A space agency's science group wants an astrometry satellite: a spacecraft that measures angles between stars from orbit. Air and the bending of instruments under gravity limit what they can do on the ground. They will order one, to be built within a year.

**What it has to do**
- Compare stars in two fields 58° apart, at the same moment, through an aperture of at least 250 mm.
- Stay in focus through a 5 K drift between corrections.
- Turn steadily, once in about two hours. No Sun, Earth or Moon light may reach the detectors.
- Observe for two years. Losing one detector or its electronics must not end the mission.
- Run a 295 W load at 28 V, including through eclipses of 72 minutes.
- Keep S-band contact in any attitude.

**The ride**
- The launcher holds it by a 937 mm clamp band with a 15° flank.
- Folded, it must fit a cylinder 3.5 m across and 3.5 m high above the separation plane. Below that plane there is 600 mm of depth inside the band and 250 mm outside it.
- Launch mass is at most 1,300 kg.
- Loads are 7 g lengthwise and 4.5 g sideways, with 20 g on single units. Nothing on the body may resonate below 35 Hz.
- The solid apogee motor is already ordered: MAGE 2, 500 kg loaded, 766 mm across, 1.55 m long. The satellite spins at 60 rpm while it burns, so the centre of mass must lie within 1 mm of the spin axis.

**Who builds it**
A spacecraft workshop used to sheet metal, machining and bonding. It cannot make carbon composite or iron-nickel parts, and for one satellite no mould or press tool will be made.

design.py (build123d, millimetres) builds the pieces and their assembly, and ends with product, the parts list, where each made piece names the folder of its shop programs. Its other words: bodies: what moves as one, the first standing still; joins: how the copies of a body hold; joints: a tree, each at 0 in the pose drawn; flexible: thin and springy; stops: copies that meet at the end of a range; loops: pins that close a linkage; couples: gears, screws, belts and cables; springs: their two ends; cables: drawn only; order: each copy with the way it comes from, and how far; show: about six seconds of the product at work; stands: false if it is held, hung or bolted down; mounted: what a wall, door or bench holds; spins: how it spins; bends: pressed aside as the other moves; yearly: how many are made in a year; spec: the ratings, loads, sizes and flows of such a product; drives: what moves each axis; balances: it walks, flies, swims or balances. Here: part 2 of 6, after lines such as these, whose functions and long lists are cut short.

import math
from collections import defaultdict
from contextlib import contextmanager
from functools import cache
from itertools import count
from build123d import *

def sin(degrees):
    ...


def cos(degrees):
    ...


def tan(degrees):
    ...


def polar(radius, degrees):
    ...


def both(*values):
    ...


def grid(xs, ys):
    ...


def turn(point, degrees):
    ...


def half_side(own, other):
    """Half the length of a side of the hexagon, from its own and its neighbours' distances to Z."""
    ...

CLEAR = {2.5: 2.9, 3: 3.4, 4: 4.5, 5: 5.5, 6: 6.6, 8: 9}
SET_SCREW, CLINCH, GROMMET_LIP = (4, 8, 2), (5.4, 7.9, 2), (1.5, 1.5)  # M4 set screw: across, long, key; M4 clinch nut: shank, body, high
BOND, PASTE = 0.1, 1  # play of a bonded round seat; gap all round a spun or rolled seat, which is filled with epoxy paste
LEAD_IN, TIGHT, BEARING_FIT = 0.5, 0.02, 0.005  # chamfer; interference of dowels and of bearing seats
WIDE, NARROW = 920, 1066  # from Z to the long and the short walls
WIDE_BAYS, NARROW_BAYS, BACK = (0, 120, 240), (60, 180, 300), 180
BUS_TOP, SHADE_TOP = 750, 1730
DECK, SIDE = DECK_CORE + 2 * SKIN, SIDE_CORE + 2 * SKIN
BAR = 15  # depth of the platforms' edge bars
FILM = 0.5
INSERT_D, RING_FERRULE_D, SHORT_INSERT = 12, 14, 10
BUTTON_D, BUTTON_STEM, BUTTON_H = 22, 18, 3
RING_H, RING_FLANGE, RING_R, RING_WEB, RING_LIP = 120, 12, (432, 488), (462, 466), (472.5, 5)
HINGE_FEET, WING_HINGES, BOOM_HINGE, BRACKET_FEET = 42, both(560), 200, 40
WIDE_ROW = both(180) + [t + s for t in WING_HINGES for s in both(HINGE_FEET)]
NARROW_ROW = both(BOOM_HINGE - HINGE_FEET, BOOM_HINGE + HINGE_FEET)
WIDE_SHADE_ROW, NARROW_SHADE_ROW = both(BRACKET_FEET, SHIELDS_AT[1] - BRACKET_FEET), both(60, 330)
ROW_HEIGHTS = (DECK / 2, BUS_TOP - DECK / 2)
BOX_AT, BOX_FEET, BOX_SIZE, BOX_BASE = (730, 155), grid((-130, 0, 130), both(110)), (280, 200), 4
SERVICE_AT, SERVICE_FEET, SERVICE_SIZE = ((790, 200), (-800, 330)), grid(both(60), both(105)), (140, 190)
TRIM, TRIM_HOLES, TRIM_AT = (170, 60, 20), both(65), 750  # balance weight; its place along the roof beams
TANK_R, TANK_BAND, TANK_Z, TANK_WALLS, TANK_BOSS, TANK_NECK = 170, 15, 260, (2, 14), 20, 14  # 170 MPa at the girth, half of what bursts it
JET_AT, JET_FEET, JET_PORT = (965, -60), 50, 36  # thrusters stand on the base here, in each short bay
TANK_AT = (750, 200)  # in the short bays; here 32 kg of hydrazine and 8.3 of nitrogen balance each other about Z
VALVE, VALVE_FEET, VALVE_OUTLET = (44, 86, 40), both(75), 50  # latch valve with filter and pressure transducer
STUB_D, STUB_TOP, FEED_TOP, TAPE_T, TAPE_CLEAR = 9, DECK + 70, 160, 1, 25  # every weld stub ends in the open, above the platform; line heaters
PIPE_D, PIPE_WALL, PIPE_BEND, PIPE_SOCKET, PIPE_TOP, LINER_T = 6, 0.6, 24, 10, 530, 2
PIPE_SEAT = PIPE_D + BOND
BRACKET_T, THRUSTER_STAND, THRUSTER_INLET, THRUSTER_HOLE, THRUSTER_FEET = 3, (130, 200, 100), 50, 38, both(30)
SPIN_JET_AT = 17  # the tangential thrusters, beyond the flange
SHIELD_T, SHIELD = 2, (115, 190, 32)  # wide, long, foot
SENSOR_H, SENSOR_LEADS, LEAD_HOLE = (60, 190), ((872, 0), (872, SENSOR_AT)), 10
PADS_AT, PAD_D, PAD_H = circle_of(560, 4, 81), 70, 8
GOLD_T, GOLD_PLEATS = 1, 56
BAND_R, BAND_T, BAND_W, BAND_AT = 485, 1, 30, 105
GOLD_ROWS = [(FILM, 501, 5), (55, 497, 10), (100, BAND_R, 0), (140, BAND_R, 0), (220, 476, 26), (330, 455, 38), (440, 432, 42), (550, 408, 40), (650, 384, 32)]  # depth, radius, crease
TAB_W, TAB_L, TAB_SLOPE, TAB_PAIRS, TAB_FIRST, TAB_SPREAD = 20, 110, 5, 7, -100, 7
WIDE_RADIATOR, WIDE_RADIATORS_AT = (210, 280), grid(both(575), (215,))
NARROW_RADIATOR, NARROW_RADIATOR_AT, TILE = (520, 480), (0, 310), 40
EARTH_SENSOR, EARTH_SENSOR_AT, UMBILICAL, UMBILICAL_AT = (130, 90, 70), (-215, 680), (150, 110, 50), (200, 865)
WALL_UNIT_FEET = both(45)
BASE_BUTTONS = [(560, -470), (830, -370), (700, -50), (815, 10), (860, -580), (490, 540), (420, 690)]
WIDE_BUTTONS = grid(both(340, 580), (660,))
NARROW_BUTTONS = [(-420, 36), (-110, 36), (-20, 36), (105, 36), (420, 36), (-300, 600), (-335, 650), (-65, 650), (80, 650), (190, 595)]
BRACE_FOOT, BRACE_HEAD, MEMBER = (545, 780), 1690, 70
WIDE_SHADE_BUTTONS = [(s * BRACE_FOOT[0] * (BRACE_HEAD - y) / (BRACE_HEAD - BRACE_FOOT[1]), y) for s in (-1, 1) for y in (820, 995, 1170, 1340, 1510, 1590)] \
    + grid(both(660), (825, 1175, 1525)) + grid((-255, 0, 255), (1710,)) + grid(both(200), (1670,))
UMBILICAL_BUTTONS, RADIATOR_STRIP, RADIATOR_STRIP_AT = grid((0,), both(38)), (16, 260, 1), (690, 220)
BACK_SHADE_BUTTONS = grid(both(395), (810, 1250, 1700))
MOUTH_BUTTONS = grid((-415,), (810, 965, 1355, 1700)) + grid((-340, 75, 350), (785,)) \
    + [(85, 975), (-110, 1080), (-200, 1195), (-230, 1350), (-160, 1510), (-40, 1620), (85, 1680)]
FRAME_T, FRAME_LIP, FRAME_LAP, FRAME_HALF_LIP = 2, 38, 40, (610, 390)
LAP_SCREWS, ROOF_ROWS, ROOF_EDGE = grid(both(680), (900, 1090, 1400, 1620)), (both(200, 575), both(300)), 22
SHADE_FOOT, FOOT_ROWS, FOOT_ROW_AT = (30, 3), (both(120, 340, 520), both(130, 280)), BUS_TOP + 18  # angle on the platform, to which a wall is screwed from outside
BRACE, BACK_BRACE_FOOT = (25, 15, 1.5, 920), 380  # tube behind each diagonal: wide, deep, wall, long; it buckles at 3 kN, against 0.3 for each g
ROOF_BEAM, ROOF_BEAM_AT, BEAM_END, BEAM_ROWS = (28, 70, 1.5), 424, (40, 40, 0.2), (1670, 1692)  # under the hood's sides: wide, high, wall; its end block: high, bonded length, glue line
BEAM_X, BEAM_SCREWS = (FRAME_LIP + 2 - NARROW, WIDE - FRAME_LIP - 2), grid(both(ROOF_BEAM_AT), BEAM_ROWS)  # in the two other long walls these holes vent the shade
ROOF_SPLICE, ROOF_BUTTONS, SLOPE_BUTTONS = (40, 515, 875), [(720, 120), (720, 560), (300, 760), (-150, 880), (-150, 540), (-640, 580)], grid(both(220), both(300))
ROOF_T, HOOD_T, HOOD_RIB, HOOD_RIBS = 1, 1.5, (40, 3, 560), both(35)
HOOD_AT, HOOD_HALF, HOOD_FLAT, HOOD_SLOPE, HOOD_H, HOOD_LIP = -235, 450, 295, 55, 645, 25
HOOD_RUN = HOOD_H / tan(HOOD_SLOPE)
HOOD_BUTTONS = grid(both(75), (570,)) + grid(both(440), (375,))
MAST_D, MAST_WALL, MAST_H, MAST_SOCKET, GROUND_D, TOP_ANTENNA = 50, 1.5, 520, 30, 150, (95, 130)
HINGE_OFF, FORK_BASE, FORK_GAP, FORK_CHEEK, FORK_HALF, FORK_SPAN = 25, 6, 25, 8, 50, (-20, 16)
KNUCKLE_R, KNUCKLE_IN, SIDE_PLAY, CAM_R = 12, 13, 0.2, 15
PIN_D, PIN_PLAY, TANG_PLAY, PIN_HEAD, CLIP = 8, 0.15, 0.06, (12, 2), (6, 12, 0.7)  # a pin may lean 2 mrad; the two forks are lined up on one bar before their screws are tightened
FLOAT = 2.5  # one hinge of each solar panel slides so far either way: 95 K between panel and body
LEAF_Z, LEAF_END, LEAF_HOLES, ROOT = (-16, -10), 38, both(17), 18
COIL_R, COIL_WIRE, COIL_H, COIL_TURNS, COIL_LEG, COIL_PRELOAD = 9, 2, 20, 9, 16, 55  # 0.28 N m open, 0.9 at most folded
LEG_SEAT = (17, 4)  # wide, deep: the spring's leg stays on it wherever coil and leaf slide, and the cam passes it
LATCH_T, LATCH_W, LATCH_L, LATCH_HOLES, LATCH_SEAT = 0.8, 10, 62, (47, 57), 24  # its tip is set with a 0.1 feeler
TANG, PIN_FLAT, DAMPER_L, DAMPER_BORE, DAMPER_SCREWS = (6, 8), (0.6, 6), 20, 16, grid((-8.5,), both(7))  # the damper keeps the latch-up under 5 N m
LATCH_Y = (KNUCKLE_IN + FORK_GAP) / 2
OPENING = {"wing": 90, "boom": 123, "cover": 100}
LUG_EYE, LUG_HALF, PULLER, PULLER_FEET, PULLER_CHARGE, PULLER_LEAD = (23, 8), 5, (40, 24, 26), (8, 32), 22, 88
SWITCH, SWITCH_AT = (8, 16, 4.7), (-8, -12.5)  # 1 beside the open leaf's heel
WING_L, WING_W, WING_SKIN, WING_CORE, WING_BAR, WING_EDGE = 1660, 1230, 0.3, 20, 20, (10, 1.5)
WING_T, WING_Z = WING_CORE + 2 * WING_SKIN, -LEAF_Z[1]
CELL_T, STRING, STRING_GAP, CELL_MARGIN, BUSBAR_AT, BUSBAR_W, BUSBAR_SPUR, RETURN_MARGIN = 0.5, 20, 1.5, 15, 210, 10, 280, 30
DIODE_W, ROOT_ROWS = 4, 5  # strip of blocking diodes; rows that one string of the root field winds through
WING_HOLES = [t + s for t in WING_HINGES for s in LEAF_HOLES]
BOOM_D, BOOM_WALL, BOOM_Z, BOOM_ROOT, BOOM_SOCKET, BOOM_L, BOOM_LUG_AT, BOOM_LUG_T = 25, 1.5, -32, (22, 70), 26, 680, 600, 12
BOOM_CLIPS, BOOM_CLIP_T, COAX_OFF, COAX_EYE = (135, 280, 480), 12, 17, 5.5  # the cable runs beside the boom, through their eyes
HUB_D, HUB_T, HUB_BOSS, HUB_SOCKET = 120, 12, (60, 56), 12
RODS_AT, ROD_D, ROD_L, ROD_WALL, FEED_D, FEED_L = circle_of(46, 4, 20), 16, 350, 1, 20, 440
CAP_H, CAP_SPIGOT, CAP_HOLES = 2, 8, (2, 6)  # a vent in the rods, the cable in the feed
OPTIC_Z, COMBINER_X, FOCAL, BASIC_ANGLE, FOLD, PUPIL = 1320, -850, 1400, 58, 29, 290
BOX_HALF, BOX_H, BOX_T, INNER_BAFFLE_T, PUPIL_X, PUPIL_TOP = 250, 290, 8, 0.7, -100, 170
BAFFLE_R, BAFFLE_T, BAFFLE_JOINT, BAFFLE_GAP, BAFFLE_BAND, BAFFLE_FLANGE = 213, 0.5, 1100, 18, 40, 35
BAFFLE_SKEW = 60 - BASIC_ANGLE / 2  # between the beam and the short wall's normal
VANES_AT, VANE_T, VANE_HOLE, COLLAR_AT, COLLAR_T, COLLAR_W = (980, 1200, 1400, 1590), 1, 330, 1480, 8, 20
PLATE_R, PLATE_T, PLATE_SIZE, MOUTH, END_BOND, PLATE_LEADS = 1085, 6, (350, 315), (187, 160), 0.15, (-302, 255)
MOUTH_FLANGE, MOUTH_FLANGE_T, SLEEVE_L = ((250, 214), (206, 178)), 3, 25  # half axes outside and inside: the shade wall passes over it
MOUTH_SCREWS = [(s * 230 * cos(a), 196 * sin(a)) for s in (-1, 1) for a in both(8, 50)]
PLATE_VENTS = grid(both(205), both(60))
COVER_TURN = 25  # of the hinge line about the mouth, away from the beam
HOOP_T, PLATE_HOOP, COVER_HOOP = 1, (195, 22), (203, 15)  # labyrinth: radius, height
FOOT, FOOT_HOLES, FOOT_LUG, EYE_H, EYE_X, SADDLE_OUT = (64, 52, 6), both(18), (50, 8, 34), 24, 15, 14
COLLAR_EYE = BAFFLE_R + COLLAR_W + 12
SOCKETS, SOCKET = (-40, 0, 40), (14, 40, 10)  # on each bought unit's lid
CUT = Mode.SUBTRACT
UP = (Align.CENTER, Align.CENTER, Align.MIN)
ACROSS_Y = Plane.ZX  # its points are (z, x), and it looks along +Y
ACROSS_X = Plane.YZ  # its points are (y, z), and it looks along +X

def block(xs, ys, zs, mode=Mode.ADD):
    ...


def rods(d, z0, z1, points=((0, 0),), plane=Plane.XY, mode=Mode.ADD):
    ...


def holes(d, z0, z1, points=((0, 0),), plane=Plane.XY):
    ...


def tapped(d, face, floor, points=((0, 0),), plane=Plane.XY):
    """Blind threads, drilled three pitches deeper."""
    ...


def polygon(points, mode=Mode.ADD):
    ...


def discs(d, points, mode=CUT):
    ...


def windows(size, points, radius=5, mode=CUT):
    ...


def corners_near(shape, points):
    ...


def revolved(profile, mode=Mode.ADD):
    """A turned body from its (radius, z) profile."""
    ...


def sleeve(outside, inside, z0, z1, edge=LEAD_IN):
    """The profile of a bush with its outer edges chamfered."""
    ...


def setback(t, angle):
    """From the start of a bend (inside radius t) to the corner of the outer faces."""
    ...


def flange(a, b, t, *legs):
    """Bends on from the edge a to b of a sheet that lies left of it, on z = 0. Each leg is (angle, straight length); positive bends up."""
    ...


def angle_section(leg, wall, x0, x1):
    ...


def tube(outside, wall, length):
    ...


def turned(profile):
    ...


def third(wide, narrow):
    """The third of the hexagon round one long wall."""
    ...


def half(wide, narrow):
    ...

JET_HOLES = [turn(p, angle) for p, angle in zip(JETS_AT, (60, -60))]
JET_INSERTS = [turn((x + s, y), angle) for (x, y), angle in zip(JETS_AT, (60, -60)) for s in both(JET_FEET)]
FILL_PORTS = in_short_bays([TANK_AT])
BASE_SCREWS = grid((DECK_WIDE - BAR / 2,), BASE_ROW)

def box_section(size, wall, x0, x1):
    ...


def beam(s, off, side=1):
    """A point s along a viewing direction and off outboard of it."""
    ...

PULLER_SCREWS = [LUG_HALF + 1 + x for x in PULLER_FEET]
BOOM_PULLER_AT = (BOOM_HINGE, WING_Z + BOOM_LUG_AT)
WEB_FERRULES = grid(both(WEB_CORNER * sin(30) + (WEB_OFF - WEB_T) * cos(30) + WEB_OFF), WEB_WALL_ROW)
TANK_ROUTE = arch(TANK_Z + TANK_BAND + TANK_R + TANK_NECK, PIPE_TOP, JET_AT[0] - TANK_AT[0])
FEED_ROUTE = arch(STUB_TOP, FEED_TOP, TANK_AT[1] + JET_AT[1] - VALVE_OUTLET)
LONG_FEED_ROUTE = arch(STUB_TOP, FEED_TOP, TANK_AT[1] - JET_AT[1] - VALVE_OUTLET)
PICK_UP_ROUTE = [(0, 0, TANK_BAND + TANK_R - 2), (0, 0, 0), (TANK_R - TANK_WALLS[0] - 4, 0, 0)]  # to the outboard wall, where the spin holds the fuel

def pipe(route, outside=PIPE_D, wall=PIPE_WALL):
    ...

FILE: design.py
def line_heater(route):
    """Heater tape and foil, wound on a pipe between its welds."""
    first, last = ((x, y, z + TAPE_CLEAR) for x, y, z in (route[0], route[-1]))
    return pipe([first, *route[1:-1], last], PIPE_SEAT + 2 * TAPE_T, TAPE_T)


@cache
def make_fuel_pipe_heater():
    return line_heater(TANK_ROUTE)


@cache
def make_feed_pipe_heater():
    return line_heater(FEED_ROUTE)


@cache
def make_long_feed_pipe_heater():
    return line_heater(LONG_FEED_ROUTE)


@cache
def make_latch_valve():
    """Drawn open. Its inlet is in the middle, its outlet toward +x."""
    (wide, long, high), top, stubs = VALVE, STUB_TOP - DECK, grid((0, VALVE_OUTLET), (0,))
    with BuildPart() as part:
        with BuildSketch():
            RectangleRounded(2 * VALVE_FEET[1] + 20, wide, 6)
            discs(CLEAR[5], grid(VALVE_FEET, (0,)))
        extrude(amount=BOX_BASE)
        with BuildSketch():
            windows((long, wide), [(VALVE_OUTLET / 2 - 3, 0)], 6, Mode.ADD)
        extrude(amount=high)
        rods(STUB_D, high, top, stubs)
        rods(22, 0, high + 20, [(-40, 0)])  # pressure transducer
        holes(PIPE_SEAT, top - PIPE_SOCKET, top, stubs)
        holes(PIPE_D - 1.5, high / 2, top, stubs)
        holes(PIPE_D, -4, VALVE_OUTLET + 4, [(0, high / 2)], ACROSS_X)
    return part.part


@cache
def make_pick_up_pipe():
    return pipe(PICK_UP_ROUTE)


STAND_MID = THRUSTER_STAND[2] / 2 + 5


@cache
def make_thruster_bracket():
    wide, long, leg = THRUSTER_STAND
    back = setback(BRACKET_T, 90)
    with BuildPart() as part:
        block(both(wide / 2), (back, long - back), (0, BRACKET_T))
        flange((-wide / 2, back), (wide / 2, back), BRACKET_T, (90, leg - back))
        flange((wide / 2, long - back), (-wide / 2, long - back), BRACKET_T, (90, leg - back))
        holes(THRUSTER_HOLE, 0, long, [(STAND_MID, 0)], ACROSS_Y)
        holes(CLEAR[5], 0, BRACKET_T, grid((STAND_MID,), both(JET_FEET)), ACROSS_Y)
        holes(CLINCH[0], long - BRACKET_T, long, grid((STAND_MID,), THRUSTER_FEET), ACROSS_Y)
    return part.part


@cache
def make_thruster():
    """A module of three: one fires along Z, and two across it spin the body up and down. Its heated and lagged inlet rises through the base."""
    base = -FILM - THRUSTER_STAND[1]
    valve, inlet = base + THRUSTER_INLET, base - STUB_TOP
    with BuildSketch() as spin_jet:
        polygon([(0, 0), (11, 0), (11, 60), (4, 63), (4, 68), (9, 70), (9, 86), (3, 90), (9, 108), (8, 108), (1.5, 90), (0, 90)])
    with BuildPart() as part:
        revolved([(0, inlet), (STUB_D / 2, inlet), (STUB_D / 2, base - DECK), (8, base - DECK), (8, valve + 20), (17, valve + 24), (17, -30), (8, -26), (8, 0), (38, 0), (38, 4), (22, 4), (22, 30),
                  (45, 45), (45, 100), (44, 100), (44, 46), (12, 46), (12, 70), (4, 76), (13, 104), (12, 104), (2, 76), (0, 76)])
        for angle in (0, 180):
            revolve(spin_jet.sketch.moved(Location((0, 0, SPIN_JET_AT), angle)), Axis((0, 0, SPIN_JET_AT), (0, 1, 0)))
        holes(PIPE_SEAT, inlet, inlet + PIPE_SOCKET)
        holes(CLEAR[4], 0, 4, grid(THRUSTER_FEET, (0,)))
        holes(8, 30, 50, grid(THRUSTER_FEET, (0,)))
    return part.part


@cache
def make_gas_jets():
    """Main and spare jets: aft, outward, and to each side. Its inlet rises through the base. The regulator stands in the cluster, not in the line."""
    inlet = -FILM - STUB_TOP
    with BuildPart() as part:
        block(both(JET_FEET + 10), both(25), (0, BOX_BASE))
        block(both(35), both(25), (0, 60))
        rods(18, 60, 95, grid(both(20), (0,)))
        rods(14, -50, 50, grid((35,), both(18)), ACROSS_Y)
        rods(14, 0, 50, grid(both(14), (35,)), ACROSS_X)
        holes(8, 85, 95, grid(both(20), (0,)))
        holes(CLEAR[5], 0, BOX_BASE, grid(both(JET_FEET), (0,)))
        rods(STUB_D, inlet, 0)
        holes(PIPE_SEAT, inlet, inlet + PIPE_SOCKET)
    return part.part


# =============================================================== Equipment
def equipment(size, high, feet):
    """A qualified unit on four or six feet, with a row of sockets on its lid."""
    with BuildPart() as part:
        with BuildSketch():
            RectangleRounded(max(size[0], 2 * feet[-1][0] + 20), max(size[1], 2 * feet[-1][1] + 20), 6)
            discs(CLEAR[5], feet)
        extrude(amount=BOX_BASE)
        with BuildSketch():
            RectangleRounded(*size, 6)
        extrude(amount=high)
        with BuildSketch(Plane.XY.offset(high)):
            windows(SOCKET, grid(SOCKETS, (0,)), 3, Mode.ADD)
        extrude(amount=SOCKET[2])
    return part.part


BUS_BOX_H, SERVICE_BOX_H = {"Battery": 170, "Power unit": 280, "Computer": 300, "Transponder": 190, "Gyro package": 230}, 80


@cache
def make_bus_unit(name):
    return equipment(BOX_SIZE, BUS_BOX_H[name], BOX_FEET)


@cache
def make_service_unit():
    return equipment(SERVICE_SIZE, SERVICE_BOX_H, SERVICE_FEET)


@cache
def make_sun_sensor(high):
    with BuildPart() as part:
        block(both(12), both(BRACKET_FEET + 10), (0, BOX_BASE))
        block((-50, 12), both(30), (0, high))
        with BuildSketch(Plane((-20, 0, high))):
            windows((4, 44), [(0, 0)], 1, Mode.ADD)
        extrude(amount=-6, mode=CUT)
        holes(CLEAR[5], 0, BOX_BASE, grid((0,), both(BRACKET_FEET)))
    return part.part


def wall_unit(size, eye):
    with BuildPart() as part:
        with BuildSketch():
            RectangleRounded(size[0], size[1], 5)
        extrude(amount=size[2])
        holes(eye, size[2] - 12, size[2], grid(both(size[0] / 4), (0,)))
        tapped(5, 0, 10, grid(WALL_UNIT_FEET, (0,)))
    return part.part


@cache
def make_earth_sensor():
    return wall_unit(EARTH_SENSOR, 40)


@cache
def make_umbilical_socket():
    return wall_unit(UMBILICAL, 45)


@cache
def make_plume_shield():
    wide, long, foot = SHIELD
    back = setback(SHIELD_T, 90)
    with BuildPart() as part:
        with BuildSketch() as plate:
            polygon([(-wide / 2, back), (wide / 2, back), (wide / 2, long), (-wide / 2, long)])
            fillet(plate.vertices().group_by(Axis.Y)[-1], 6)
        extrude(amount=SHIELD_T)
        flange((-wide / 2, back), (wide / 2, back), SHIELD_T, (90, foot - back))
        holes(CLEAR[5], 0, SHIELD_T, grid((foot - 12,), both(BRACKET_FEET)), ACROSS_Y)
    return part.part


@cache
def make_separation_pad():
    r = PAD_D / 2
    return turned([(0, 0), (r, 0), (r, PAD_H - 1), (r - 1, PAD_H), (r - 10, PAD_H), (r - 10, PAD_H - 3), (0, PAD_H - 3)])


# =============================================================== Blankets and radiators
@cache
def make_button():
    r, stem = BUTTON_D / 2, BUTTON_STEM / 2
    return turned([(0, 0), (stem, 0), (stem, FILM), (r, FILM), (r, BUTTON_H - 1.5), (r - 1.5, BUTTON_H), (0, BUTTON_H)])


def grown(size, by=2):
    return size[0] + by, size[1] + by


def base_blanket(bay, leads, jets=1, fill_ports=FILL_PORTS):
    with BuildPart() as part:
        with BuildSketch():
            polygon(third(WIDE, NARROW))
            Circle(RING_R[1] + 2, mode=CUT)
            discs(BUTTON_STEM + 0.5, BASE_BUTTONS)
            discs(CLEAR[5] + 1, BASE_SCREWS + JET_INSERTS[:2 * jets])
            discs(JET_PORT, JET_HOLES[:jets] + fill_ports)
            discs(PAD_D + 2, [turn(p, -bay) for p in PADS_AT])
            if leads:
                discs(LEAD_HOLE, leads)
        extrude(amount=FILM)
    return part.part


@cache
def make_base_blanket_front():
    return base_blanket(WIDE_BAYS[0], SENSOR_LEADS[:1], fill_ports=[])


@cache
def make_base_blanket_left():
    return base_blanket(WIDE_BAYS[1], [])


@cache
def make_base_blanket_right():
    return base_blanket(WIDE_BAYS[2], SENSOR_LEADS[1:], 2)


def wall_outline(own, other, low, high):
    polygon([(t, y) for t, y in zip(both(half_side(own, other)) + both(-half_side(own, other)), (low, low, high, high))])


FORK_NOTCH = (2 * FORK_HALF + 4, 2 * (WING_Z + FORK_SPAN[1] + 2))
HARNESS_HOLE, HARNESS_Z = 24, 70


def puller_window(t, y, long=PULLER[0]):
    windows(grown((long, PULLER[1])), [(t + LUG_HALF + 1 + long / 2, y)], 1)


def harness_notches(own, other):
    discs(HARNESS_HOLE, grid(both(half_side(own, other)), (HARNESS_Z,)))


@cache
def make_wide_blanket():
    with BuildPart() as part:
        with BuildSketch():
            wall_outline(WIDE, NARROW, 0, BUS_TOP)
            windows(FORK_NOTCH, grid(WING_HINGES, (0,)))
            discs(INSERT_D, grid(WIDE_ROW, ROW_HEIGHTS) + WEB_FERRULES)
            windows(grown(WIDE_RADIATOR), WIDE_RADIATORS_AT, 1)
            discs(BUTTON_STEM + 0.5, WIDE_BUTTONS)
            harness_notches(WIDE, NARROW)
        extrude(amount=FILM)
    return part.part


def narrow_blanket(back):
    with BuildPart() as part:
        with BuildSketch():
            wall_outline(NARROW, WIDE, 0, BUS_TOP)
            discs(INSERT_D, grid(NARROW_ROW, ROW_HEIGHTS))
            windows(grown(NARROW_RADIATOR), [NARROW_RADIATOR_AT], 1)
            discs(BUTTON_STEM + 0.5, NARROW_BUTTONS[:-1] if back else NARROW_BUTTONS)
            harness_notches(NARROW, WIDE)
            if back:
                windows(FORK_NOTCH, [(BOOM_HINGE, 0)])
                puller_window(*BOOM_PULLER_AT, PULLER[0] + PULLER_CHARGE)
                discs(LEAD_HOLE, [(-EARTH_SENSOR_AT[0], EARTH_SENSOR_AT[1])])
            else:
                windows(grown(EARTH_SENSOR), [EARTH_SENSOR_AT])
        extrude(amount=FILM)
    return part.part


@cache
def make_narrow_blanket():
    return narrow_blanket(False)


@cache
def make_back_blanket():
    return narrow_blanket(True)


def tiled(size, thick, pitch, gap):
    """A field of glass tiles or cell strings, in rows along y."""
    rows = round(size[0] / pitch)
    with BuildPart() as part:
        Box(size[0], size[1], thick, align=UP)
        with Locations((0, 0, thick / 2)):
            with GridLocations(size[0] / rows, 0, rows - 1, 1):
                Box(gap, size[1], thick, align=UP, mode=CUT)
    return part.part


@cache
def make_radiator(size):
    return tiled(size, FILM, TILE, 1.5)


@cache
def make_radiator_strip():
    """It holds the blanket's narrow margin down beside a small radiator."""
    with BuildPart() as part:
        Box(*RADIATOR_STRIP, align=UP)
    return part.part


@cache
def make_umbilical_flap():
    with BuildPart() as part:
        with BuildSketch():
            RectangleRounded(*UMBILICAL[:2], 5)
            discs(BUTTON_STEM + 0.5, UMBILICAL_BUTTONS)
        extrude(amount=FILM)
    return part.part


def crease(k, row):
    """How far the gold film sinks in (0 to 1) at pleat k of a row."""
    return (3 + 2 * sin(137 * k + 20 * row * (k % 3 - 1)) + sin(83 * k + 60 * row)) / 6


def gold_form(less, past=0):
    with BuildPart() as part:
        for row, (depth, radius, deep) in enumerate(GOLD_ROWS):
            with BuildSketch(Plane.XY.offset(depth + past * ((row == len(GOLD_ROWS) - 1) - (row == 0)))):
                polygon([polar(radius - less - deep * crease(k, row), 360 * (k + (crease(k + 5, row) - 0.5) * deep / 80) / GOLD_PLEATS) for k in range(GOLD_PLEATS)])
        loft(ruled=True)
    return part.part


@cache
def make_gold_blanket():
    """It wraps the launcher ring and the adapter on the ground. It is only taped to the base, and comes off with its band and tabs before the clamp band is fitted."""
    outside, inside = gold_form(0), gold_form(GOLD_T, 0.1)
    with BuildPart() as part:
        add(outside)
        add(inside, mode=CUT)
    return part.part


@cache
def make_blanket_band():
    return tube(2 * (BAND_R + BAND_T), BAND_T, BAND_W)


@cache
def make_blanket_tab():
    with BuildPart() as part:
        block(both(TAB_W / 2), (0, BAND_W + 5), (0, BAND_T))
        flange((TAB_W / 2, BAND_W + 5), (-TAB_W / 2, BAND_W + 5), BAND_T, (-TAB_SLOPE, TAB_L))
    return part.part


# =============================================================== Shade
FRAME_BACK = setback(FRAME_T, 90)
FRAME_Y = (BUS_TOP, SHADE_TOP - FRAME_BACK)
HOLD_DOWN_Z = WING_Z + ROOT + WING_L - WING_BAR / 2 + LUG_EYE[0]


def beam_on_wall(r):
    """How far along the beam, and where across the short wall at -60 degrees, the beam crosses the plane r from Z."""
    s = (r - COMBINER_X * cos(60)) / cos(BAFFLE_SKEW)
    return s, turn(beam(s, 0, -1), 60)[1]


MOUTH_AT = beam_on_wall(PLATE_R)[1]
MOUTH_LEADS = [(MOUTH_AT + y * sin(COVER_TURN), OPTIC_Z + y * cos(COVER_TURN)) for y in PLATE_LEADS]
PULLER_LEADS = [(t + PULLER_LEAD, HOLD_DOWN_Z) for t in WING_HINGES]


ROOF_SCREWS = {bay: grid((r - ROOF_EDGE,), row) for bays, r, row in zip((WIDE_BAYS, NARROW_BAYS), (WIDE, NARROW), ROOF_ROWS) for bay in bays}


def frame_lip(half_lip, roof_row):
    flange((half_lip, FRAME_Y[1]), (-half_lip, FRAME_Y[1]), FRAME_T, (-90, FRAME_LIP - FRAME_BACK))
    holes(CLINCH[0], SHADE_TOP - FRAME_T, SHADE_TOP, grid((FRAME_T - ROOF_EDGE,), roof_row), ACROSS_Y)


def shade_foot(kind, deck_row):
    with BuildPart() as part:
        angle_section(*SHADE_FOOT, *both(FRAME_HALF_LIP[kind]))
        holes(CLEAR[5], 0, SHADE_FOOT[1], grid((SIDE + BAR / 2 - FRAME_T,), deck_row), ACROSS_Y)
        holes(CLINCH[0], 0, SHADE_FOOT[1], grid(FOOT_ROWS[kind], (FOOT_ROW_AT - BUS_TOP,)))
    return part.part


@cache
def make_long_shade_foot():
    return shade_foot(0, WIDE_SHADE_ROW)


@cache
def make_short_shade_foot():
    return shade_foot(1, NARROW_SHADE_ROW)


def foot_row(kind):
    return grid(FOOT_ROWS[kind], (FOOT_ROW_AT,))


def braced_bays(edge, foot):
    """The windows that leave a wall its rails, posts and two diagonals."""
    with BuildSketch(mode=Mode.PRIVATE) as bays:
        polygon([(MEMBER - edge, FRAME_Y[0] + MEMBER), (edge - MEMBER, FRAME_Y[0] + MEMBER), (edge - MEMBER, FRAME_Y[1] - MEMBER), (MEMBER - edge, FRAME_Y[1] - MEMBER)])
        for t in both(foot):
            SlotCenterPoint((t / 2, (BRACE_FOOT[1] + BRACE_HEAD) / 2), (0, BRACE_HEAD), MEMBER, mode=CUT)
        fillet(bays.vertices(), 20)
    return bays.sketch


@cache
def make_shade_brace():
    return box_section(BRACE[:2], BRACE[2], *both(BRACE[3] / 2))


@cache
def make_roof_beam():
    """With the hood's sides, the two beams keep the first mode of hood and mast above 40 Hz."""
    with BuildPart() as part:
        add(box_section(ROOF_BEAM[:2], ROOF_BEAM[2], *BEAM_X))
        holes(INSERT_D + BOND, -ROOF_BEAM[0], ROOF_BEAM[0], [(0, TRIM_AT + x) for x in TRIM_HOLES], ACROSS_Y)
    return part.part


@cache
def make_beam_ferrule():
    return turned(sleeve(INSERT_D, 5, 0, ROOF_BEAM[0]))


@cache
def make_balance_weight():
    """Six, in two planes, bring the centre of mass within 0.6 of Z and the folded body's principal axis within 0.2 degrees of it. Each is trimmed on the spin-balancing machine.
    Folded, the body spins about its least axis, so the axial thrusters damp its nutation; a passive damper would feed it."""
    with BuildPart() as part:
        with BuildSketch():
            RectangleRounded(*TRIM[:2], 5)
            discs(CLEAR[5], grid(TRIM_HOLES, (0,)))
        extrude(amount=TRIM[2])
    return part.part


BEAM_FLOOR = SHADE_TOP - ROOF_BEAM[1] + ROOF_BEAM[2]


@cache
def make_beam_end():
    with BuildPart() as part:
        block(both(ROOF_BEAM[0] / 2 - ROOF_BEAM[2] - BEAM_END[2]), (0, BEAM_END[0]), (-FRAME_LIP - BEAM_END[1], 0))
        tapped(5, 0, -12, [(0, z - BEAM_FLOOR) for z in BEAM_ROWS])
    return part.part


@cache
def make_roof_splice():
    with BuildPart() as part:
        block(ROOF_SPLICE[1:], both(ROOF_SPLICE[0] / 2), (0, ROOF_T))
    return part.part


@cache
def make_wide_shade_frame():
    edge = half_side(WIDE, NARROW) - 2
    bays = braced_bays(edge, BRACE_FOOT[0])
    with BuildPart() as part:
        with BuildSketch():
            polygon([(-edge, FRAME_Y[0]), (edge, FRAME_Y[0]), (edge, FRAME_Y[1]), (-edge, FRAME_Y[1])])
            add(bays, mode=CUT)
            discs(CLEAR[4], [(t + x, HOLD_DOWN_Z) for t in WING_HINGES for x in PULLER_SCREWS] + LAP_SCREWS + foot_row(0))
            discs(CLEAR[5], BEAM_SCREWS)
            discs(LEAD_HOLE, PULLER_LEADS)
        extrude(amount=FRAME_T)
        frame_lip(FRAME_HALF_LIP[0], ROOF_ROWS[0])
    return part.part


def baffle_port():
    with Locations((beam_on_wall(NARROW)[1], OPTIC_Z)):
        Ellipse((BAFFLE_R + 4) / cos(BAFFLE_SKEW), BAFFLE_R + 4, mode=CUT)


def narrow_frame(mouth):
    edge = half_side(NARROW, WIDE - FRAME_T) - setback(FRAME_T, 60)
    bays = braced_bays(edge, BACK_BRACE_FOOT)
    with BuildPart() as part:
        with BuildSketch():
            polygon([(-edge, FRAME_Y[0]), (edge, FRAME_Y[0]), (edge, FRAME_Y[1]), (-edge, FRAME_Y[1])])
            discs(CLEAR[4], foot_row(1))
            if mouth:
                baffle_port()
                discs(LEAD_HOLE, MOUTH_LEADS)
                discs(2 * LEAD_HOLE, [UMBILICAL_AT])
                discs(CLEAR[5], [(UMBILICAL_AT[0] + x, UMBILICAL_AT[1]) for x in WALL_UNIT_FEET])
                windows((340, 170), [(-190, 930)], 30)
                windows((100, 560), [(-325, 1370)], 30)
            else:
                add(bays, mode=CUT)
                discs(CLEAR[5], BEAM_SCREWS)
        extrude(amount=FRAME_T)
        frame_lip(FRAME_HALF_LIP[1], ROOF_ROWS[1])
        flange((edge, FRAME_Y[0] + 10), (edge, FRAME_Y[1] - 10), FRAME_T, (-60, FRAME_LAP))
        flange((-edge, FRAME_Y[1] - 10), (-edge, FRAME_Y[0] + 10), FRAME_T, (-60, FRAME_LAP))
        for side in (-1, 1):
            lap = Plane((0, 0, FRAME_T - NARROW), x_dir=(cos(60), 0, -side * sin(60)), z_dir=(side * sin(60), 0, cos(60)))
            holes(CLINCH[0], WIDE - 2 * FRAME_T, WIDE - FRAME_T, [(t, y) for t, y in LAP_SCREWS if side * t < 0], lap)
    return part.part


@cache
def make_back_shade_frame():
    return narrow_frame(False)


@cache
def make_right_shade_frame():
    return narrow_frame(True)


@cache
def make_left_shade_frame():
    with BuildPart() as part:
        mirror(make_right_shade_frame(), Plane.YZ)
    return part.part


@cache
def make_wide_shade_blanket():
    with BuildPart() as part:
        with BuildSketch():
            wall_outline(WIDE, NARROW, BUS_TOP, SHADE_TOP)
            discs(BUTTON_STEM + 0.5, WIDE_SHADE_BUTTONS)
            for t in WING_HINGES:
                puller_window(t, HOLD_DOWN_Z)
            discs(LEAD_HOLE + 5, PULLER_LEADS)
            discs(LEAD_HOLE, LAP_SCREWS + foot_row(0) + BEAM_SCREWS)
        extrude(amount=FILM)
    return part.part


@cache
def make_back_shade_blanket():
    with BuildPart() as part:
        with BuildSketch():
            wall_outline(NARROW, WIDE, BUS_TOP, SHADE_TOP)
            discs(BUTTON_STEM + 0.5, BACK_SHADE_BUTTONS)
            discs(LEAD_HOLE, foot_row(1) + BEAM_SCREWS)
        extrude(amount=FILM)
    return part.part


@cache
def make_mouth_blanket():
    with BuildPart() as part:
        with BuildSketch():
            wall_outline(NARROW, WIDE, BUS_TOP, SHADE_TOP)
            baffle_port()
            discs(LEAD_HOLE + 5, MOUTH_LEADS)
            discs(BUTTON_STEM + 0.5, MOUTH_BUTTONS)
            discs(LEAD_HOLE, foot_row(1))
            windows(grown(UMBILICAL), [UMBILICAL_AT])
        extrude(amount=FILM)
    return part.part


@cache
def make_roof_half():
    with BuildPart() as part:
        with BuildSketch():
            polygon(half(WIDE, NARROW))
            windows((2 * (HOOD_FLAT + HOOD_RUN) - 10, 2 * ROOF_BEAM_AT - ROOF_BEAM[0]), [(HOOD_AT, 0)], 20)
            discs(CLEAR[4], [turn(p, bay) for bay, row in ROOF_SCREWS.items() for p in row])
        extrude(amount=ROOF_T)
    return part.part


def hood_outline(less):
    """The hood from the side, less inside its outer faces."""
    foot, top = HOOD_FLAT + HOOD_RUN - less / sin(HOOD_SLOPE) - less / tan(HOOD_SLOPE), HOOD_FLAT - less * tan(HOOD_SLOPE / 2)
    return [(-foot, less), (foot, less), (top, HOOD_H - less), (-top, HOOD_H - less)]


@cache
def make_hood_side():
    back = setback(HOOD_T, 90)
    corners = [(x, max(y - HOOD_T, back) if y < HOOD_H / 2 else y) for x, y in hood_outline(HOOD_T + back)]
    corners[:2] = [(x + math.copysign(HOOD_T / tan(HOOD_SLOPE), x), y) for x, y in corners[:2]]
    with BuildPart() as part:
        with BuildSketch():
            polygon(corners)
        extrude(amount=HOOD_T)
        for a, b, clear in zip(corners, corners[1:] + corners[:1], (130, 30, 30, 30)):
            step = (Vector(b) - Vector(a)).normalized() * clear
            flange(Vector(a) + step, Vector(b) - step, HOOD_T, (-90, HOOD_LIP - back))
    return part.part


@cache
def make_hood_skin():
    back = setback(HOOD_T, HOOD_SLOPE)
    edge, slope = HOOD_FLAT - back, (HOOD_H - HOOD_T) / sin(HOOD_SLOPE) - 1.5 * back
    with BuildPart() as part:
        block(both(edge), both(HOOD_HALF), (0, HOOD_T))
        flange((edge, -HOOD_HALF), (edge, HOOD_HALF), HOOD_T, (-HOOD_SLOPE, slope), (HOOD_SLOPE, HOOD_LIP))
        flange((-edge, HOOD_HALF), (-edge, -HOOD_HALF), HOOD_T, (-HOOD_SLOPE, slope), (HOOD_SLOPE, HOOD_LIP))
        holes(20, 0, HOOD_T)
    return part.part


@cache
def make_hood_rib():
    with BuildPart() as part:
        angle_section(*HOOD_RIB[:2], *both(HOOD_RIB[2] / 2))
    return part.part


@cache
def make_hood_blanket():
    with BuildPart() as part:
        with BuildSketch():
            polygon(hood_outline(0))
            discs(BUTTON_STEM + 0.5, HOOD_BUTTONS)
        extrude(amount=FILM)
    return part.part


@cache
def make_roof_blanket():
    """Its x is the satellite's -Y."""
    with BuildPart() as part:
        with BuildSketch():
            with Locations(Rot(0, 0, 90)):
                polygon(half(WIDE, NARROW))
            windows((2 * (HOOD_HALF + 1), 2 * (HOOD_FLAT + HOOD_RUN + HOOD_LIP + 4)), [(0, HOOD_AT)], 1)
            discs(LEAD_HOLE, [turn(p, bay + 90) for bay, row in ROOF_SCREWS.items() for p in row])
            discs(BUTTON_STEM + 0.5, [turn(p, 90) for p in ROOF_BUTTONS])
        extrude(amount=FILM)
    return part.part


def hood_cover(long, hole=0):
    with BuildPart() as part:
        with BuildSketch():
            Rectangle(long - 8, 2 * HOOD_HALF)
            discs(BUTTON_STEM + 0.5, SLOPE_BUTTONS)
            if hole:
                Circle(hole / 2, mode=CUT)
        extrude(amount=FILM)
    return part.part


@cache
def make_hood_top_blanket():
    return hood_cover(2 * HOOD_FLAT, GROUND_D + 2)


@cache
def make_hood_slope_blanket():
    return hood_cover(math.floor(HOOD_H / sin(HOOD_SLOPE)) - 4)


@cache
def make_bay_blanket():
    """Between a hydrazine tank and the radiator before it."""
    with BuildPart() as part:
        block((0, 2 * TANK_AT[1]), (2 * DECK, 2 * (TANK_Z + TANK_BAND)), (0, FILM))
    return part.part


def mast_end(across):
    r, socket = across / 2, (MAST_D + BOND) / 2
    return turned([(10, 0), (r, 0), (r, 3), (socket + 9, 4), (socket + 4, 12), (socket + 4, MAST_SOCKET + 4), (socket + LEAD_IN, MAST_SOCKET + 4), (socket, MAST_SOCKET + 4 - LEAD_IN), (socket, 4), (10, 4)])


@cache
def make_mast_flange():
    return mast_end(GROUND_D)


@cache
def make_mast():
    return tube(MAST_D, MAST_WALL, MAST_H)


@cache
def make_top_antenna():
    with BuildPart() as part:
        Cylinder(TOP_ANTENNA[0] / 2, TOP_ANTENNA[1], align=UP)
        fillet(part.edges().sort_by(Axis.Z)[-1], 18)
    return part.part


# =============================================================== Spring hinges and hold-downs
FORK_FLOOR = FORK_BASE - HINGE_OFF
SIDE_VIEW = Plane.XZ  # its points are (x, z), and it looks along -Y

@cache
def make_hinge_fork():
    tail = (LATCH_Y - 7, LATCH_Y + 7)
    with BuildPart() as part:
        with BuildSketch(ACROSS_X.offset(-HINGE_OFF)) as base:
            polygon([(-FORK_HALF, FORK_SPAN[1]), (-FORK_HALF, FORK_SPAN[0]), (-FORK_GAP - 1, FORK_SPAN[0]), (-FORK_GAP - 1, -45), (tail[0], -45), (tail[0], -LATCH_L), (tail[1], -LATCH_L),
                     (tail[1], FORK_SPAN[0]), (FORK_HALF, FORK_SPAN[0]), (FORK_HALF, FORK_SPAN[1])])
            fillet(corners_near(base, [(-FORK_GAP - 1, FORK_SPAN[0]), (tail[0], -45), (tail[1], FORK_SPAN[0])]), 4.5)
        extrude(amount=FORK_BASE)
        for y in (-FORK_GAP, FORK_GAP + FORK_CHEEK):
            with BuildSketch(SIDE_VIEW.offset(-y)):
                Circle(KNUCKLE_R)
                Rectangle(HINGE_OFF, 2 * KNUCKLE_R, align=(Align.MAX, Align.CENTER))
            extrude(amount=FORK_CHEEK)
        block((FORK_FLOOR, -COIL_R - COIL_WIRE / 2), [(COIL_H + y) / 2 for y in both(LEG_SEAT[0])], (FORK_SPAN[1] - LEG_SEAT[1], FORK_SPAN[1]))  # seat of the spring's leg
        block((FORK_FLOOR, -KNUCKLE_R - LATCH_T), tail, (-LATCH_L, LATCH_SEAT - LATCH_L))  # seat of the latch
        holes(PIN_D, -FORK_HALF, FORK_HALF, plane=ACROSS_Y)
        holes(3, -FORK_HALF, -FORK_GAP, [(z, x) for x, z in DAMPER_SCREWS], ACROSS_Y)
        holes(3, FORK_GAP, FORK_HALF, [(z, x) for x, z in DAMPER_SCREWS], ACROSS_Y)
        holes(CLEAR[5], -HINGE_OFF, FORK_FLOOR, grid(both(HINGE_FEET), (ROW_HEIGHTS[0] - WING_Z,)), ACROSS_X)
        holes(3, -HINGE_OFF, 0, [(LATCH_Y, -z) for z in LATCH_HOLES], ACROSS_X)
    return part.part


def hinge_leaf(opening, slide=0):
    """The plate runs along X. One knuckle has the heel that stops it, the other the step behind which the latch drops."""
    low, top = LEAF_Z
    inside, out, swing, relief = KNUCKLE_IN + slide, FORK_GAP - SIDE_PLAY - slide, opening - 90, 1.7
    with BuildSketch() as knuckle:
        Circle(KNUCKLE_R)
        polygon([(0, 0), (0, low), (LEAF_END, low), (LEAF_END, top), (KNUCKLE_R, top), (KNUCKLE_R, 0)])
        polygon([(0, 0), polar(KNUCKLE_R, 270 - math.degrees(math.acos(-KNUCKLE_R / low))), (0, low)])
        fillet(corners_near(knuckle, [(KNUCKLE_R, top)]), 5)
    with BuildPart() as part:
        with BuildSketch(SIDE_VIEW.offset(inside)):
            add(knuckle.sketch)
            polygon([(0, 0), turn(polar(KNUCKLE_R, 145), swing), turn((FORK_FLOOR, -9), swing), turn((FORK_FLOOR, low), swing), (0, low)])
        extrude(amount=out - inside)
        with BuildSketch(SIDE_VIEW.offset(-out)):
            Circle(CAM_R)
            polygon([(0, 0), *(polar(2 * CAM_R, a) for a in (180 + swing, 135 + swing, 90, 45, 0))], Mode.INTERSECT)
            polygon([(KNUCKLE_R, -CAM_R), (2 * CAM_R, -CAM_R), (2 * CAM_R, CAM_R), (KNUCKLE_R, CAM_R)], CUT)
            add(knuckle.sketch)
            SlotCenterPoint(turn((-KNUCKLE_R - 1, -relief), swing), turn((0.8 - KNUCKLE_R, -relief), swing), 2 * relief, mode=CUT)
        extrude(amount=out - inside)
        with BuildSketch(Plane.XY.offset(low)):
            polygon([(0, -inside), (LEAF_END, -inside), (LEAF_END, inside), (0, inside)])
            windows((10, 2 * inside), [(0, 0)], 4.5)
        extrude(amount=top - low)
        holes(PIN_D, -FORK_GAP, FORK_GAP, plane=ACROSS_Y)
        holes(CLEAR[5], low, top, grid((ROOT + WING_BAR / 2,), LEAF_HOLES))
        holes(SET_SCREW[0], 0, KNUCKLE_R, [(0, -LATCH_Y)])
    return part.part


@cache
def make_wing_leaf():
    return hinge_leaf(OPENING["wing"])


@cache
def make_floating_leaf():
    return hinge_leaf(OPENING["wing"], FLOAT)


@cache
def make_boom_leaf():
    return hinge_leaf(OPENING["boom"])


@cache
def make_cover_leaf():
    return hinge_leaf(OPENING["cover"])


PIN_GRIP = 2 * (FORK_GAP + FORK_CHEEK) + 0.1
PIN_FLATS, SHANK_FLAT, TANG_FLAT = [y - FORK_GAP - FORK_CHEEK for y in both(LATCH_Y)], PIN_D / 2 - PIN_FLAT[0], TANG[0] / 2 - PIN_FLAT[0]


def pin_profile():
    r, head, groove, tang, top = (PIN_D - PIN_PLAY) / 2, PIN_HEAD[0] / 2, PIN_GRIP + CLIP[2] + 0.1, (TANG[0] - TANG_PLAY) / 2, PIN_HEAD[1] + TANG[1]
    return [(0, top), (tang - LEAD_IN, top), (tang, top - LEAD_IN), (tang, PIN_HEAD[1]), (head - LEAD_IN, PIN_HEAD[1]), (head, PIN_HEAD[1] - LEAD_IN), (head, 0), (r, 0), (r, -PIN_GRIP),
            (CLIP[0] / 2, -PIN_GRIP), (CLIP[0] / 2, -groove), (r, -groove), (r, -groove - 1.5), (r - LEAD_IN, -groove - 2), (0, -groove - 2)]


@cache
def make_hinge_pin():
    """It turns with the leaf, whose set screw bears on one of two flats, and its tang turns the damper."""
    with BuildPart() as part:
        revolved(pin_profile())
        block((TANG_FLAT, PIN_D), both(PIN_D), (PIN_HEAD[1], PIN_HEAD[1] + TANG[1]), CUT)
        for z in PIN_FLATS:
            block((SHANK_FLAT, PIN_D), both(PIN_D), (z - PIN_FLAT[1] / 2, z + PIN_FLAT[1] / 2), CUT)
    return part.part


def floating_pin_profile():
    r, tang, top, low = (PIN_D - PIN_PLAY) / 2, (TANG[0] - TANG_PLAY) / 2, TANG[1], -PIN_GRIP - FLOAT - SIDE_PLAY
    groove = low - CLIP[2] - 0.1
    return [(0, top), (tang - LEAD_IN, top), (tang, top - LEAD_IN), (tang, -1), (r - LEAD_IN, -1), (r, -1 - LEAD_IN), (r, low), (CLIP[0] / 2, low), (CLIP[0] / 2, groove), (r, groove), (r, groove - 1.5),
            (r - LEAD_IN, groove - 2), (0, groove - 2)]


@cache
def make_floating_pin():
    """It has no head: it slides with its leaf through the fork, and its tang slides in the damper."""
    with BuildPart() as part:
        revolved(floating_pin_profile())
        block((TANG_FLAT, PIN_D), both(PIN_D), (-1, TANG[1]), CUT)
        for z in PIN_FLATS:
            block((SHANK_FLAT, PIN_D), both(PIN_D), (z - PIN_FLAT[1] / 2, z + PIN_FLAT[1] / 2), CUT)
    return part.part


@cache
def make_damper():
    with BuildPart() as part:
        with BuildSketch():
            Circle(KNUCKLE_R)
            RectangleRounded(KNUCKLE_R + 0.5, 2 * KNUCKLE_R, 2, align=(Align.MAX, Align.CENTER))
            discs(CLEAR[3], DAMPER_SCREWS)
        extrude(amount=DAMPER_L)
        holes(PIN_HEAD[0] + 1, 0, DAMPER_L - 2)
        holes(DAMPER_BORE, PIN_HEAD[1] + 0.15, DAMPER_L - 2)
    return part.part


@cache
def make_damper_rotor():
    with BuildPart() as part:
        rods(DAMPER_BORE - 0.1, PIN_HEAD[1] + 0.2, DAMPER_L - 2.05)
        with BuildSketch():
            Circle(TANG[0] / 2)
            polygon([(TANG_FLAT + 0.03, -PIN_D), (PIN_D, -PIN_D), (PIN_D, PIN_D), (TANG_FLAT + 0.03, PIN_D)], CUT)
        extrude(amount=PIN_HEAD[1] + TANG[1] + 1, mode=CUT)
    return part.part


def arbor(half):
    return turned(sleeve(2 * COIL_R - COIL_WIRE - 2, PIN_D + 0.1, SIDE_PLAY - half, half - SIDE_PLAY))


@cache
def make_spring_arbor():
    return arbor(KNUCKLE_IN)


@cache
def make_floating_arbor():
    return arbor(KNUCKLE_IN + FLOAT)


def hinge_spring(opening):
    with BuildPart() as part:
        revolved(sleeve(2 * COIL_R + COIL_WIRE, 2 * COIL_R - COIL_WIRE, -(COIL_H + COIL_WIRE) / 2, (COIL_H + COIL_WIRE) / 2, 0.1))
        for angle, heading, z in ((180, 90, -COIL_H / 2), (360 - opening, 90 - opening, COIL_H / 2)):
            rods(COIL_WIRE - 0.02, 0, COIL_LEG, plane=Plane((*polar(COIL_R, angle), z), z_dir=(*polar(1, heading), 0)))
    return part.part


@cache
def make_wing_spring():
    return hinge_spring(OPENING["wing"])


@cache
def make_boom_spring():
    return hinge_spring(OPENING["boom"])


@cache
def make_cover_spring():
    return hinge_spring(OPENING["cover"])


@cache
def make_latch_leaf():
    """It rides on the knuckle's cam, bent by 3, and drops behind its step. To fold the hinge again, it is pressed down by hand."""
    with BuildPart() as part:
        with BuildSketch():
            polygon([(-LATCH_W / 2, -LATCH_L), (LATCH_W / 2, -LATCH_L), (LATCH_W / 2, -0.1), (-LATCH_W / 2, -0.1)])
            discs(CLEAR[3], [(0, -z) for z in LATCH_HOLES])
        extrude(amount=LATCH_T)
    return part.part


@cache
def make_proximity_switch():
    with BuildPart() as part:
        Box(*SWITCH, align=UP)
        fillet(part.edges().filter_by(Axis.Z), 1)
    return part.part


@cache
def make_hold_down_lug():
    (eye, high), (low, top) = LUG_EYE, LEAF_Z
    with BuildPart() as part:
        with BuildSketch(Plane.XY.offset(low)):
            windows((eye + 17, 48), [((eye + 1) / 2, 0)], 4, Mode.ADD)
            discs(CLEAR[5], grid((0,), LEAF_HOLES))
        extrude(amount=top - low)
        block((eye - 9, eye + 9), both(LUG_HALF), (top, high + 8))
        holes(CLEAR[6], -LUG_HALF, LUG_HALF, [(high, eye)], ACROSS_Y)
    return part.part


@cache
def make_pin_puller():
    long, wide, high = PULLER
    axis = [(0, HINGE_OFF - LUG_EYE[1])]
    with BuildPart() as part:
        block((0, long), both(wide / 2), (0, high))
        rods(14, long, long + PULLER_CHARGE, axis, ACROSS_X)
        holes(6, 0, 2, axis, ACROSS_X)
        tapped(4, 0, 8, grid(PULLER_FEET, (0,)))
    return part.part


# =============================================================== Solar panels: x runs outward from the root edge
WING_SCREWS = grid((WING_BAR / 2, WING_L - WING_BAR / 2), WING_HOLES)
CELLS_W = WING_W - 2 * CELL_MARGIN
RETURNS_AT = (RETURN_MARGIN, WING_L - RETURN_MARGIN)
ROOT_CELLS = (RETURNS_AT[0] + BUSBAR_W / 2, BUSBAR_AT - BUSBAR_W / 2 - DIODE_W)
MAIN_CELLS = (BUSBAR_AT + BUSBAR_W / 2 + DIODE_W, RETURNS_AT[1] - BUSBAR_W / 2)
# Every string has 70 cells in series, 31 V warm: one row of 70 cells of 20 in the main field (60 strings), five rows of 14 cells of 11.8 in the root field (12 strings).
# Each reaches the busbar through a blocking diode of its own.


@cache
def make_wing_skin():
    with BuildPart() as part:
        with BuildSketch():
            Rectangle(WING_L, WING_W, align=(Align.MIN, Align.CENTER))
            discs(CLEAR[5], WING_SCREWS)
        extrude(amount=WING_SKIN)
    return part.part


@cache
def make_wing_core():
    with BuildPart() as part:
        block((WING_BAR, WING_L - WING_BAR), both(WING_W / 2 - WING_EDGE[0]), (0, WING_CORE))
    return part.part


@cache
def make_wing_end_bar():
    with BuildPart() as part:
        Box(WING_BAR, WING_W, WING_CORE)
        holes(5, -WING_CORE, WING_CORE, grid((0,), WING_HOLES))
    return part.part


@cache
def make_wing_edge():
    with BuildPart() as part:
        with BuildSketch(ACROSS_X):
            Rectangle(WING_EDGE[0], WING_CORE)
            Rectangle(WING_EDGE[0] - 2 * WING_EDGE[1], WING_CORE - 2 * WING_EDGE[1], mode=CUT)
        extrude(amount=WING_L / 2 - WING_BAR, both=True)
    return part.part


@cache
def make_root_cells():
    """Within a string, neighbouring rows are linked at alternate ends."""
    long, rows = ROOT_CELLS[1] - ROOT_CELLS[0], round(CELLS_W / STRING)
    field = tiled((CELLS_W, long), CELL_T, STRING, STRING_GAP)
    with BuildPart() as part:
        add(field)
        with Locations(*((k * STRING - CELLS_W / 2, (-1) ** (k % ROOT_ROWS) * (long - DIODE_W) / 2) for k in range(rows) if k % ROOT_ROWS)):
            Box(STRING_GAP, DIODE_W, CELL_T, align=UP)
    return part.part


DIODE_L = (CELLS_W - BUSBAR_W) / 2 - 1


@cache
def make_diode_strip():
    with BuildPart() as part:
        Box(DIODE_W, DIODE_L, CELL_T, align=UP)
    return part.part


@cache
def make_main_cells():
    long = MAIN_CELLS[1] - MAIN_CELLS[0]
    strings = tiled((CELLS_W, long), CELL_T, STRING, STRING_GAP)
    with BuildPart() as part:
        add(strings)
        block(both(BUSBAR_W / 2 + 1), (long / 2, long / 2 + BUSBAR_W / 2 + DIODE_W - BUSBAR_SPUR - 1), (0, CELL_T), CUT)  # room for the busbar's spur
    return part.part


@cache
def make_busbar():
    with BuildPart() as part:
        with BuildSketch():
            Rectangle(BUSBAR_W, CELLS_W)
            Rectangle(BUSBAR_SPUR, BUSBAR_W, align=(Align.MIN, Align.CENTER))
        extrude(amount=CELL_T)
    return part.part


@cache
def make_return_bar():
    with BuildPart() as part:
        Box(BUSBAR_W, CELLS_W, CELL_T, align=UP)
    return part.part


# =============================================================== Antenna boom, in its leaf's frame
BOOM_START = BOOM_ROOT[1] - BOOM_SOCKET
BOOM_TILT = OPENING["boom"] - 90


@cache
def make_boom_root():
    with BuildPart() as part:
        block(BOOM_ROOT, both(FORK_GAP - 1), (2 * BOOM_Z - LEAF_Z[0], LEAF_Z[0]))
        holes(BOOM_D + BOND, BOOM_START, BOOM_ROOT[1], [(0, BOOM_Z)], ACROSS_X)
        tapped(5, LEAF_Z[0], LEAF_Z[0] - 12, grid((ROOT + WING_BAR / 2,), LEAF_HOLES))
    return part.part


@cache
def make_boom_tube():
    return tube(BOOM_D, BOOM_WALL, BOOM_L - BOOM_START)


@cache
def make_boom_lug():
    reach = LUG_EYE[1] - BOOM_Z
    with BuildPart() as part:
        with BuildSketch() as face:
            Circle(BOOM_D / 2 + 5)
            Rectangle(reach + 8, 2 * LUG_HALF, align=(Align.MIN, Align.CENTER))
            fillet(face.vertices().filter_by(lambda v: 5 < v.X < BOOM_D and abs(v.Y) > 1), 5)
            Circle((BOOM_D + BOND) / 2, mode=CUT)
        extrude(amount=BOOM_LUG_T)
        holes(CLEAR[6], -LUG_HALF, LUG_HALF, [(BOOM_LUG_T / 2, reach)], ACROSS_Y)
    return part.part


@cache
def make_boom_clip():
    with BuildPart() as part:
        with BuildSketch():
            SlotCenterPoint((0, COAX_OFF / 4), (0, 0), BOOM_D + 8)
            Circle((BOOM_D + BOND) / 2, mode=CUT)
            discs(COAX_EYE, [(0, COAX_OFF)])
        extrude(amount=BOOM_CLIP_T)
    return part.part


HUB_SEAT = Plane((0, 0, -HUB_T - 18), x_dir=(0, 1, 0), z_dir=(-cos(BOOM_TILT), 0, -sin(BOOM_TILT)))  # the boom ends here
HUB_PROFILE = [(0, 0), (HUB_D / 2 - 1, 0), (HUB_D / 2, -1), (HUB_D / 2, 1 - HUB_T), (HUB_D / 2 - 1, -HUB_T), (HUB_BOSS[0] / 2, -HUB_T), (HUB_BOSS[0] / 2, 2 - HUB_T - HUB_BOSS[1]),
               (HUB_BOSS[0] / 2 - 2, -HUB_T - HUB_BOSS[1]), (0, -HUB_T - HUB_BOSS[1])]


@cache
def make_antenna_hub():
    with BuildPart() as part:
        revolved(HUB_PROFILE)
        holes(ROD_D + BOND, -HUB_T, 0, RODS_AT)
        holes(FEED_D + BOND, -HUB_SOCKET, 0)
        holes(BOOM_D + BOND, 0, HUB_D, plane=HUB_SEAT)
    return part.part


@cache
def make_antenna_rod():
    return tube(ROD_D, ROD_WALL, ROD_L + HUB_T)


@cache
def make_antenna_feed():
    return tube(FEED_D, ROD_WALL, FEED_L + HUB_SOCKET)


def tube_cap(outside, hole):
    r, spigot = outside / 2, (outside - BOND) / 2 - ROD_WALL
    return turned([(hole / 2, -CAP_SPIGOT), (spigot - LEAD_IN, -CAP_SPIGOT), (spigot, LEAD_IN - CAP_SPIGOT), (spigot, 0), (r, 0), (r, CAP_H), (hole / 2, CAP_H)])


@cache
def make_rod_cap():
    return tube_cap(ROD_D, CAP_HOLES[0])


@cache
def make_feed_cap():
    return tube_cap(FEED_D, CAP_HOLES[1])


# =============================================================== External baffles: z along the beam from the combiner, x outboard
BAFFLE_START = (BOX_HALF + BOX_T + BAFFLE_GAP) / sin(BASIC_ANGLE / 2)
BAFFLE_END = beam_on_wall(PLATE_R - MOUTH_FLANGE_T - END_BOND)[0]
INNER_CUT = Plane((0, 0, BAFFLE_START), x_dir=(0, 1, 0), z_dir=(cos(BASIC_ANGLE / 2), 0, sin(BASIC_ANGLE / 2)))
OUTER_CUT = Plane((0, 0, BAFFLE_END), x_dir=(0, 1, 0), z_dir=(sin(BAFFLE_SKEW), 0, cos(BAFFLE_SKEW)))


def baffle_tube(z0, z1, cut, keep):
    with BuildPart() as part:
        with BuildSketch(Plane.XY.offset(z0)):
            Circle(BAFFLE_R)
            Circle(BAFFLE_R - BAFFLE_T, mode=CUT)
        extrude(amount=z1 - z0)
        split(bisect_by=cut, keep=keep)
    return part.part


@cache
def make_inner_baffle_tube():
    return baffle_tube(0, BAFFLE_JOINT, INNER_CUT, Keep.TOP)


@cache
def make_outer_baffle_tube():
    return baffle_tube(BAFFLE_JOINT, BAFFLE_END + BAFFLE_R, OUTER_CUT, Keep.BOTTOM)


@cache
def make_baffle_band():
    """Its seam stays open, so that it closes on both tubes when it is strapped for bonding."""
    return tube(2 * (BAFFLE_R + BOND + HOOP_T), HOOP_T, BAFFLE_BAND)


VANE_R = BAFFLE_R - BAFFLE_T - PASTE


@cache
def make_baffle_vane():
    return tube(2 * VANE_R, VANE_R - VANE_HOLE / 2, VANE_T)


@cache
def make_vane_bond():
    """It fills the gap round a vane, and is drawn out to a fillet on either side."""
    wall, leg = VANE_R + PASTE, 4
    return turned([(wall, -leg), (wall, VANE_T + leg), (wall - leg, VANE_T), (VANE_R, VANE_T), (VANE_R, 0), (wall - leg, 0)])


@cache
def make_collar_bond():
    return tube(2 * (BAFFLE_R + PASTE), PASTE, COLLAR_T)


SLEEVE_R, SLEEVE_CUT = BAFFLE_R - BAFFLE_T - BOND / 2, OUTER_CUT.offset(-SLEEVE_L * cos(BAFFLE_SKEW))


@cache
def make_mouth_sleeve():
    """Its seam is tacked with the strip sprung into its own tube, so that the two fit."""
    with BuildPart() as part:
        with BuildSketch(Plane.XY.offset(BAFFLE_END)):
            Circle(SLEEVE_R)
            Circle(SLEEVE_R - HOOP_T, mode=CUT)
        extrude(amount=BAFFLE_R, both=True)
        split(bisect_by=OUTER_CUT, keep=Keep.BOTTOM)
        split(bisect_by=SLEEVE_CUT, keep=Keep.TOP)
    return part.part


@cache
def make_mouth_flange():
    with BuildPart() as part:
        with BuildSketch():
            Ellipse(*MOUTH_FLANGE[0])
            Ellipse(*MOUTH_FLANGE[1], mode=CUT)
            discs(CLINCH[0], MOUTH_SCREWS)
            discs(6, PLATE_VENTS)
        extrude(amount=MOUTH_FLANGE_T)
    return part.part


@cache
def make_baffle_flange():
    stretch = 1 / sin(BASIC_ANGLE / 2)
    with BuildPart() as part:
        with BuildSketch():
            Ellipse(BAFFLE_R + BAFFLE_FLANGE, (BAFFLE_R + BAFFLE_FLANGE) * stretch)
            Ellipse(VANE_HOLE / 2, VANE_HOLE / 2 * stretch, mode=CUT)
        extrude(amount=VANE_T)
    return part.part


@cache
def make_baffle_collar():
    with BuildPart() as part:
        with BuildSketch():
            Circle(BAFFLE_R + COLLAR_W)
            windows((FOOT_LUG[0], 60), [(0, 20 - COLLAR_EYE)], 8, Mode.ADD)
            Circle(BAFFLE_R + PASTE, mode=CUT)
            discs(6, grid(both(EYE_X), (-COLLAR_EYE,)))
        extrude(amount=COLLAR_T)
    return part.part


@cache
def make_strut_saddle():
    with BuildPart() as part:
        with BuildSketch(ACROSS_X):
            polygon([(0, -10), (0, 50), (-SADDLE_OUT - 10, 50), (-SADDLE_OUT - 10, -10)])
            discs(2 * BAFFLE_R, [(-SADDLE_OUT - BAFFLE_R, 0)])
        extrude(amount=FOOT_LUG[0] / 2, both=True)
        tapped(6, 0, -8, grid((0,), both(EYE_X)), ACROSS_Y)
    return part.part
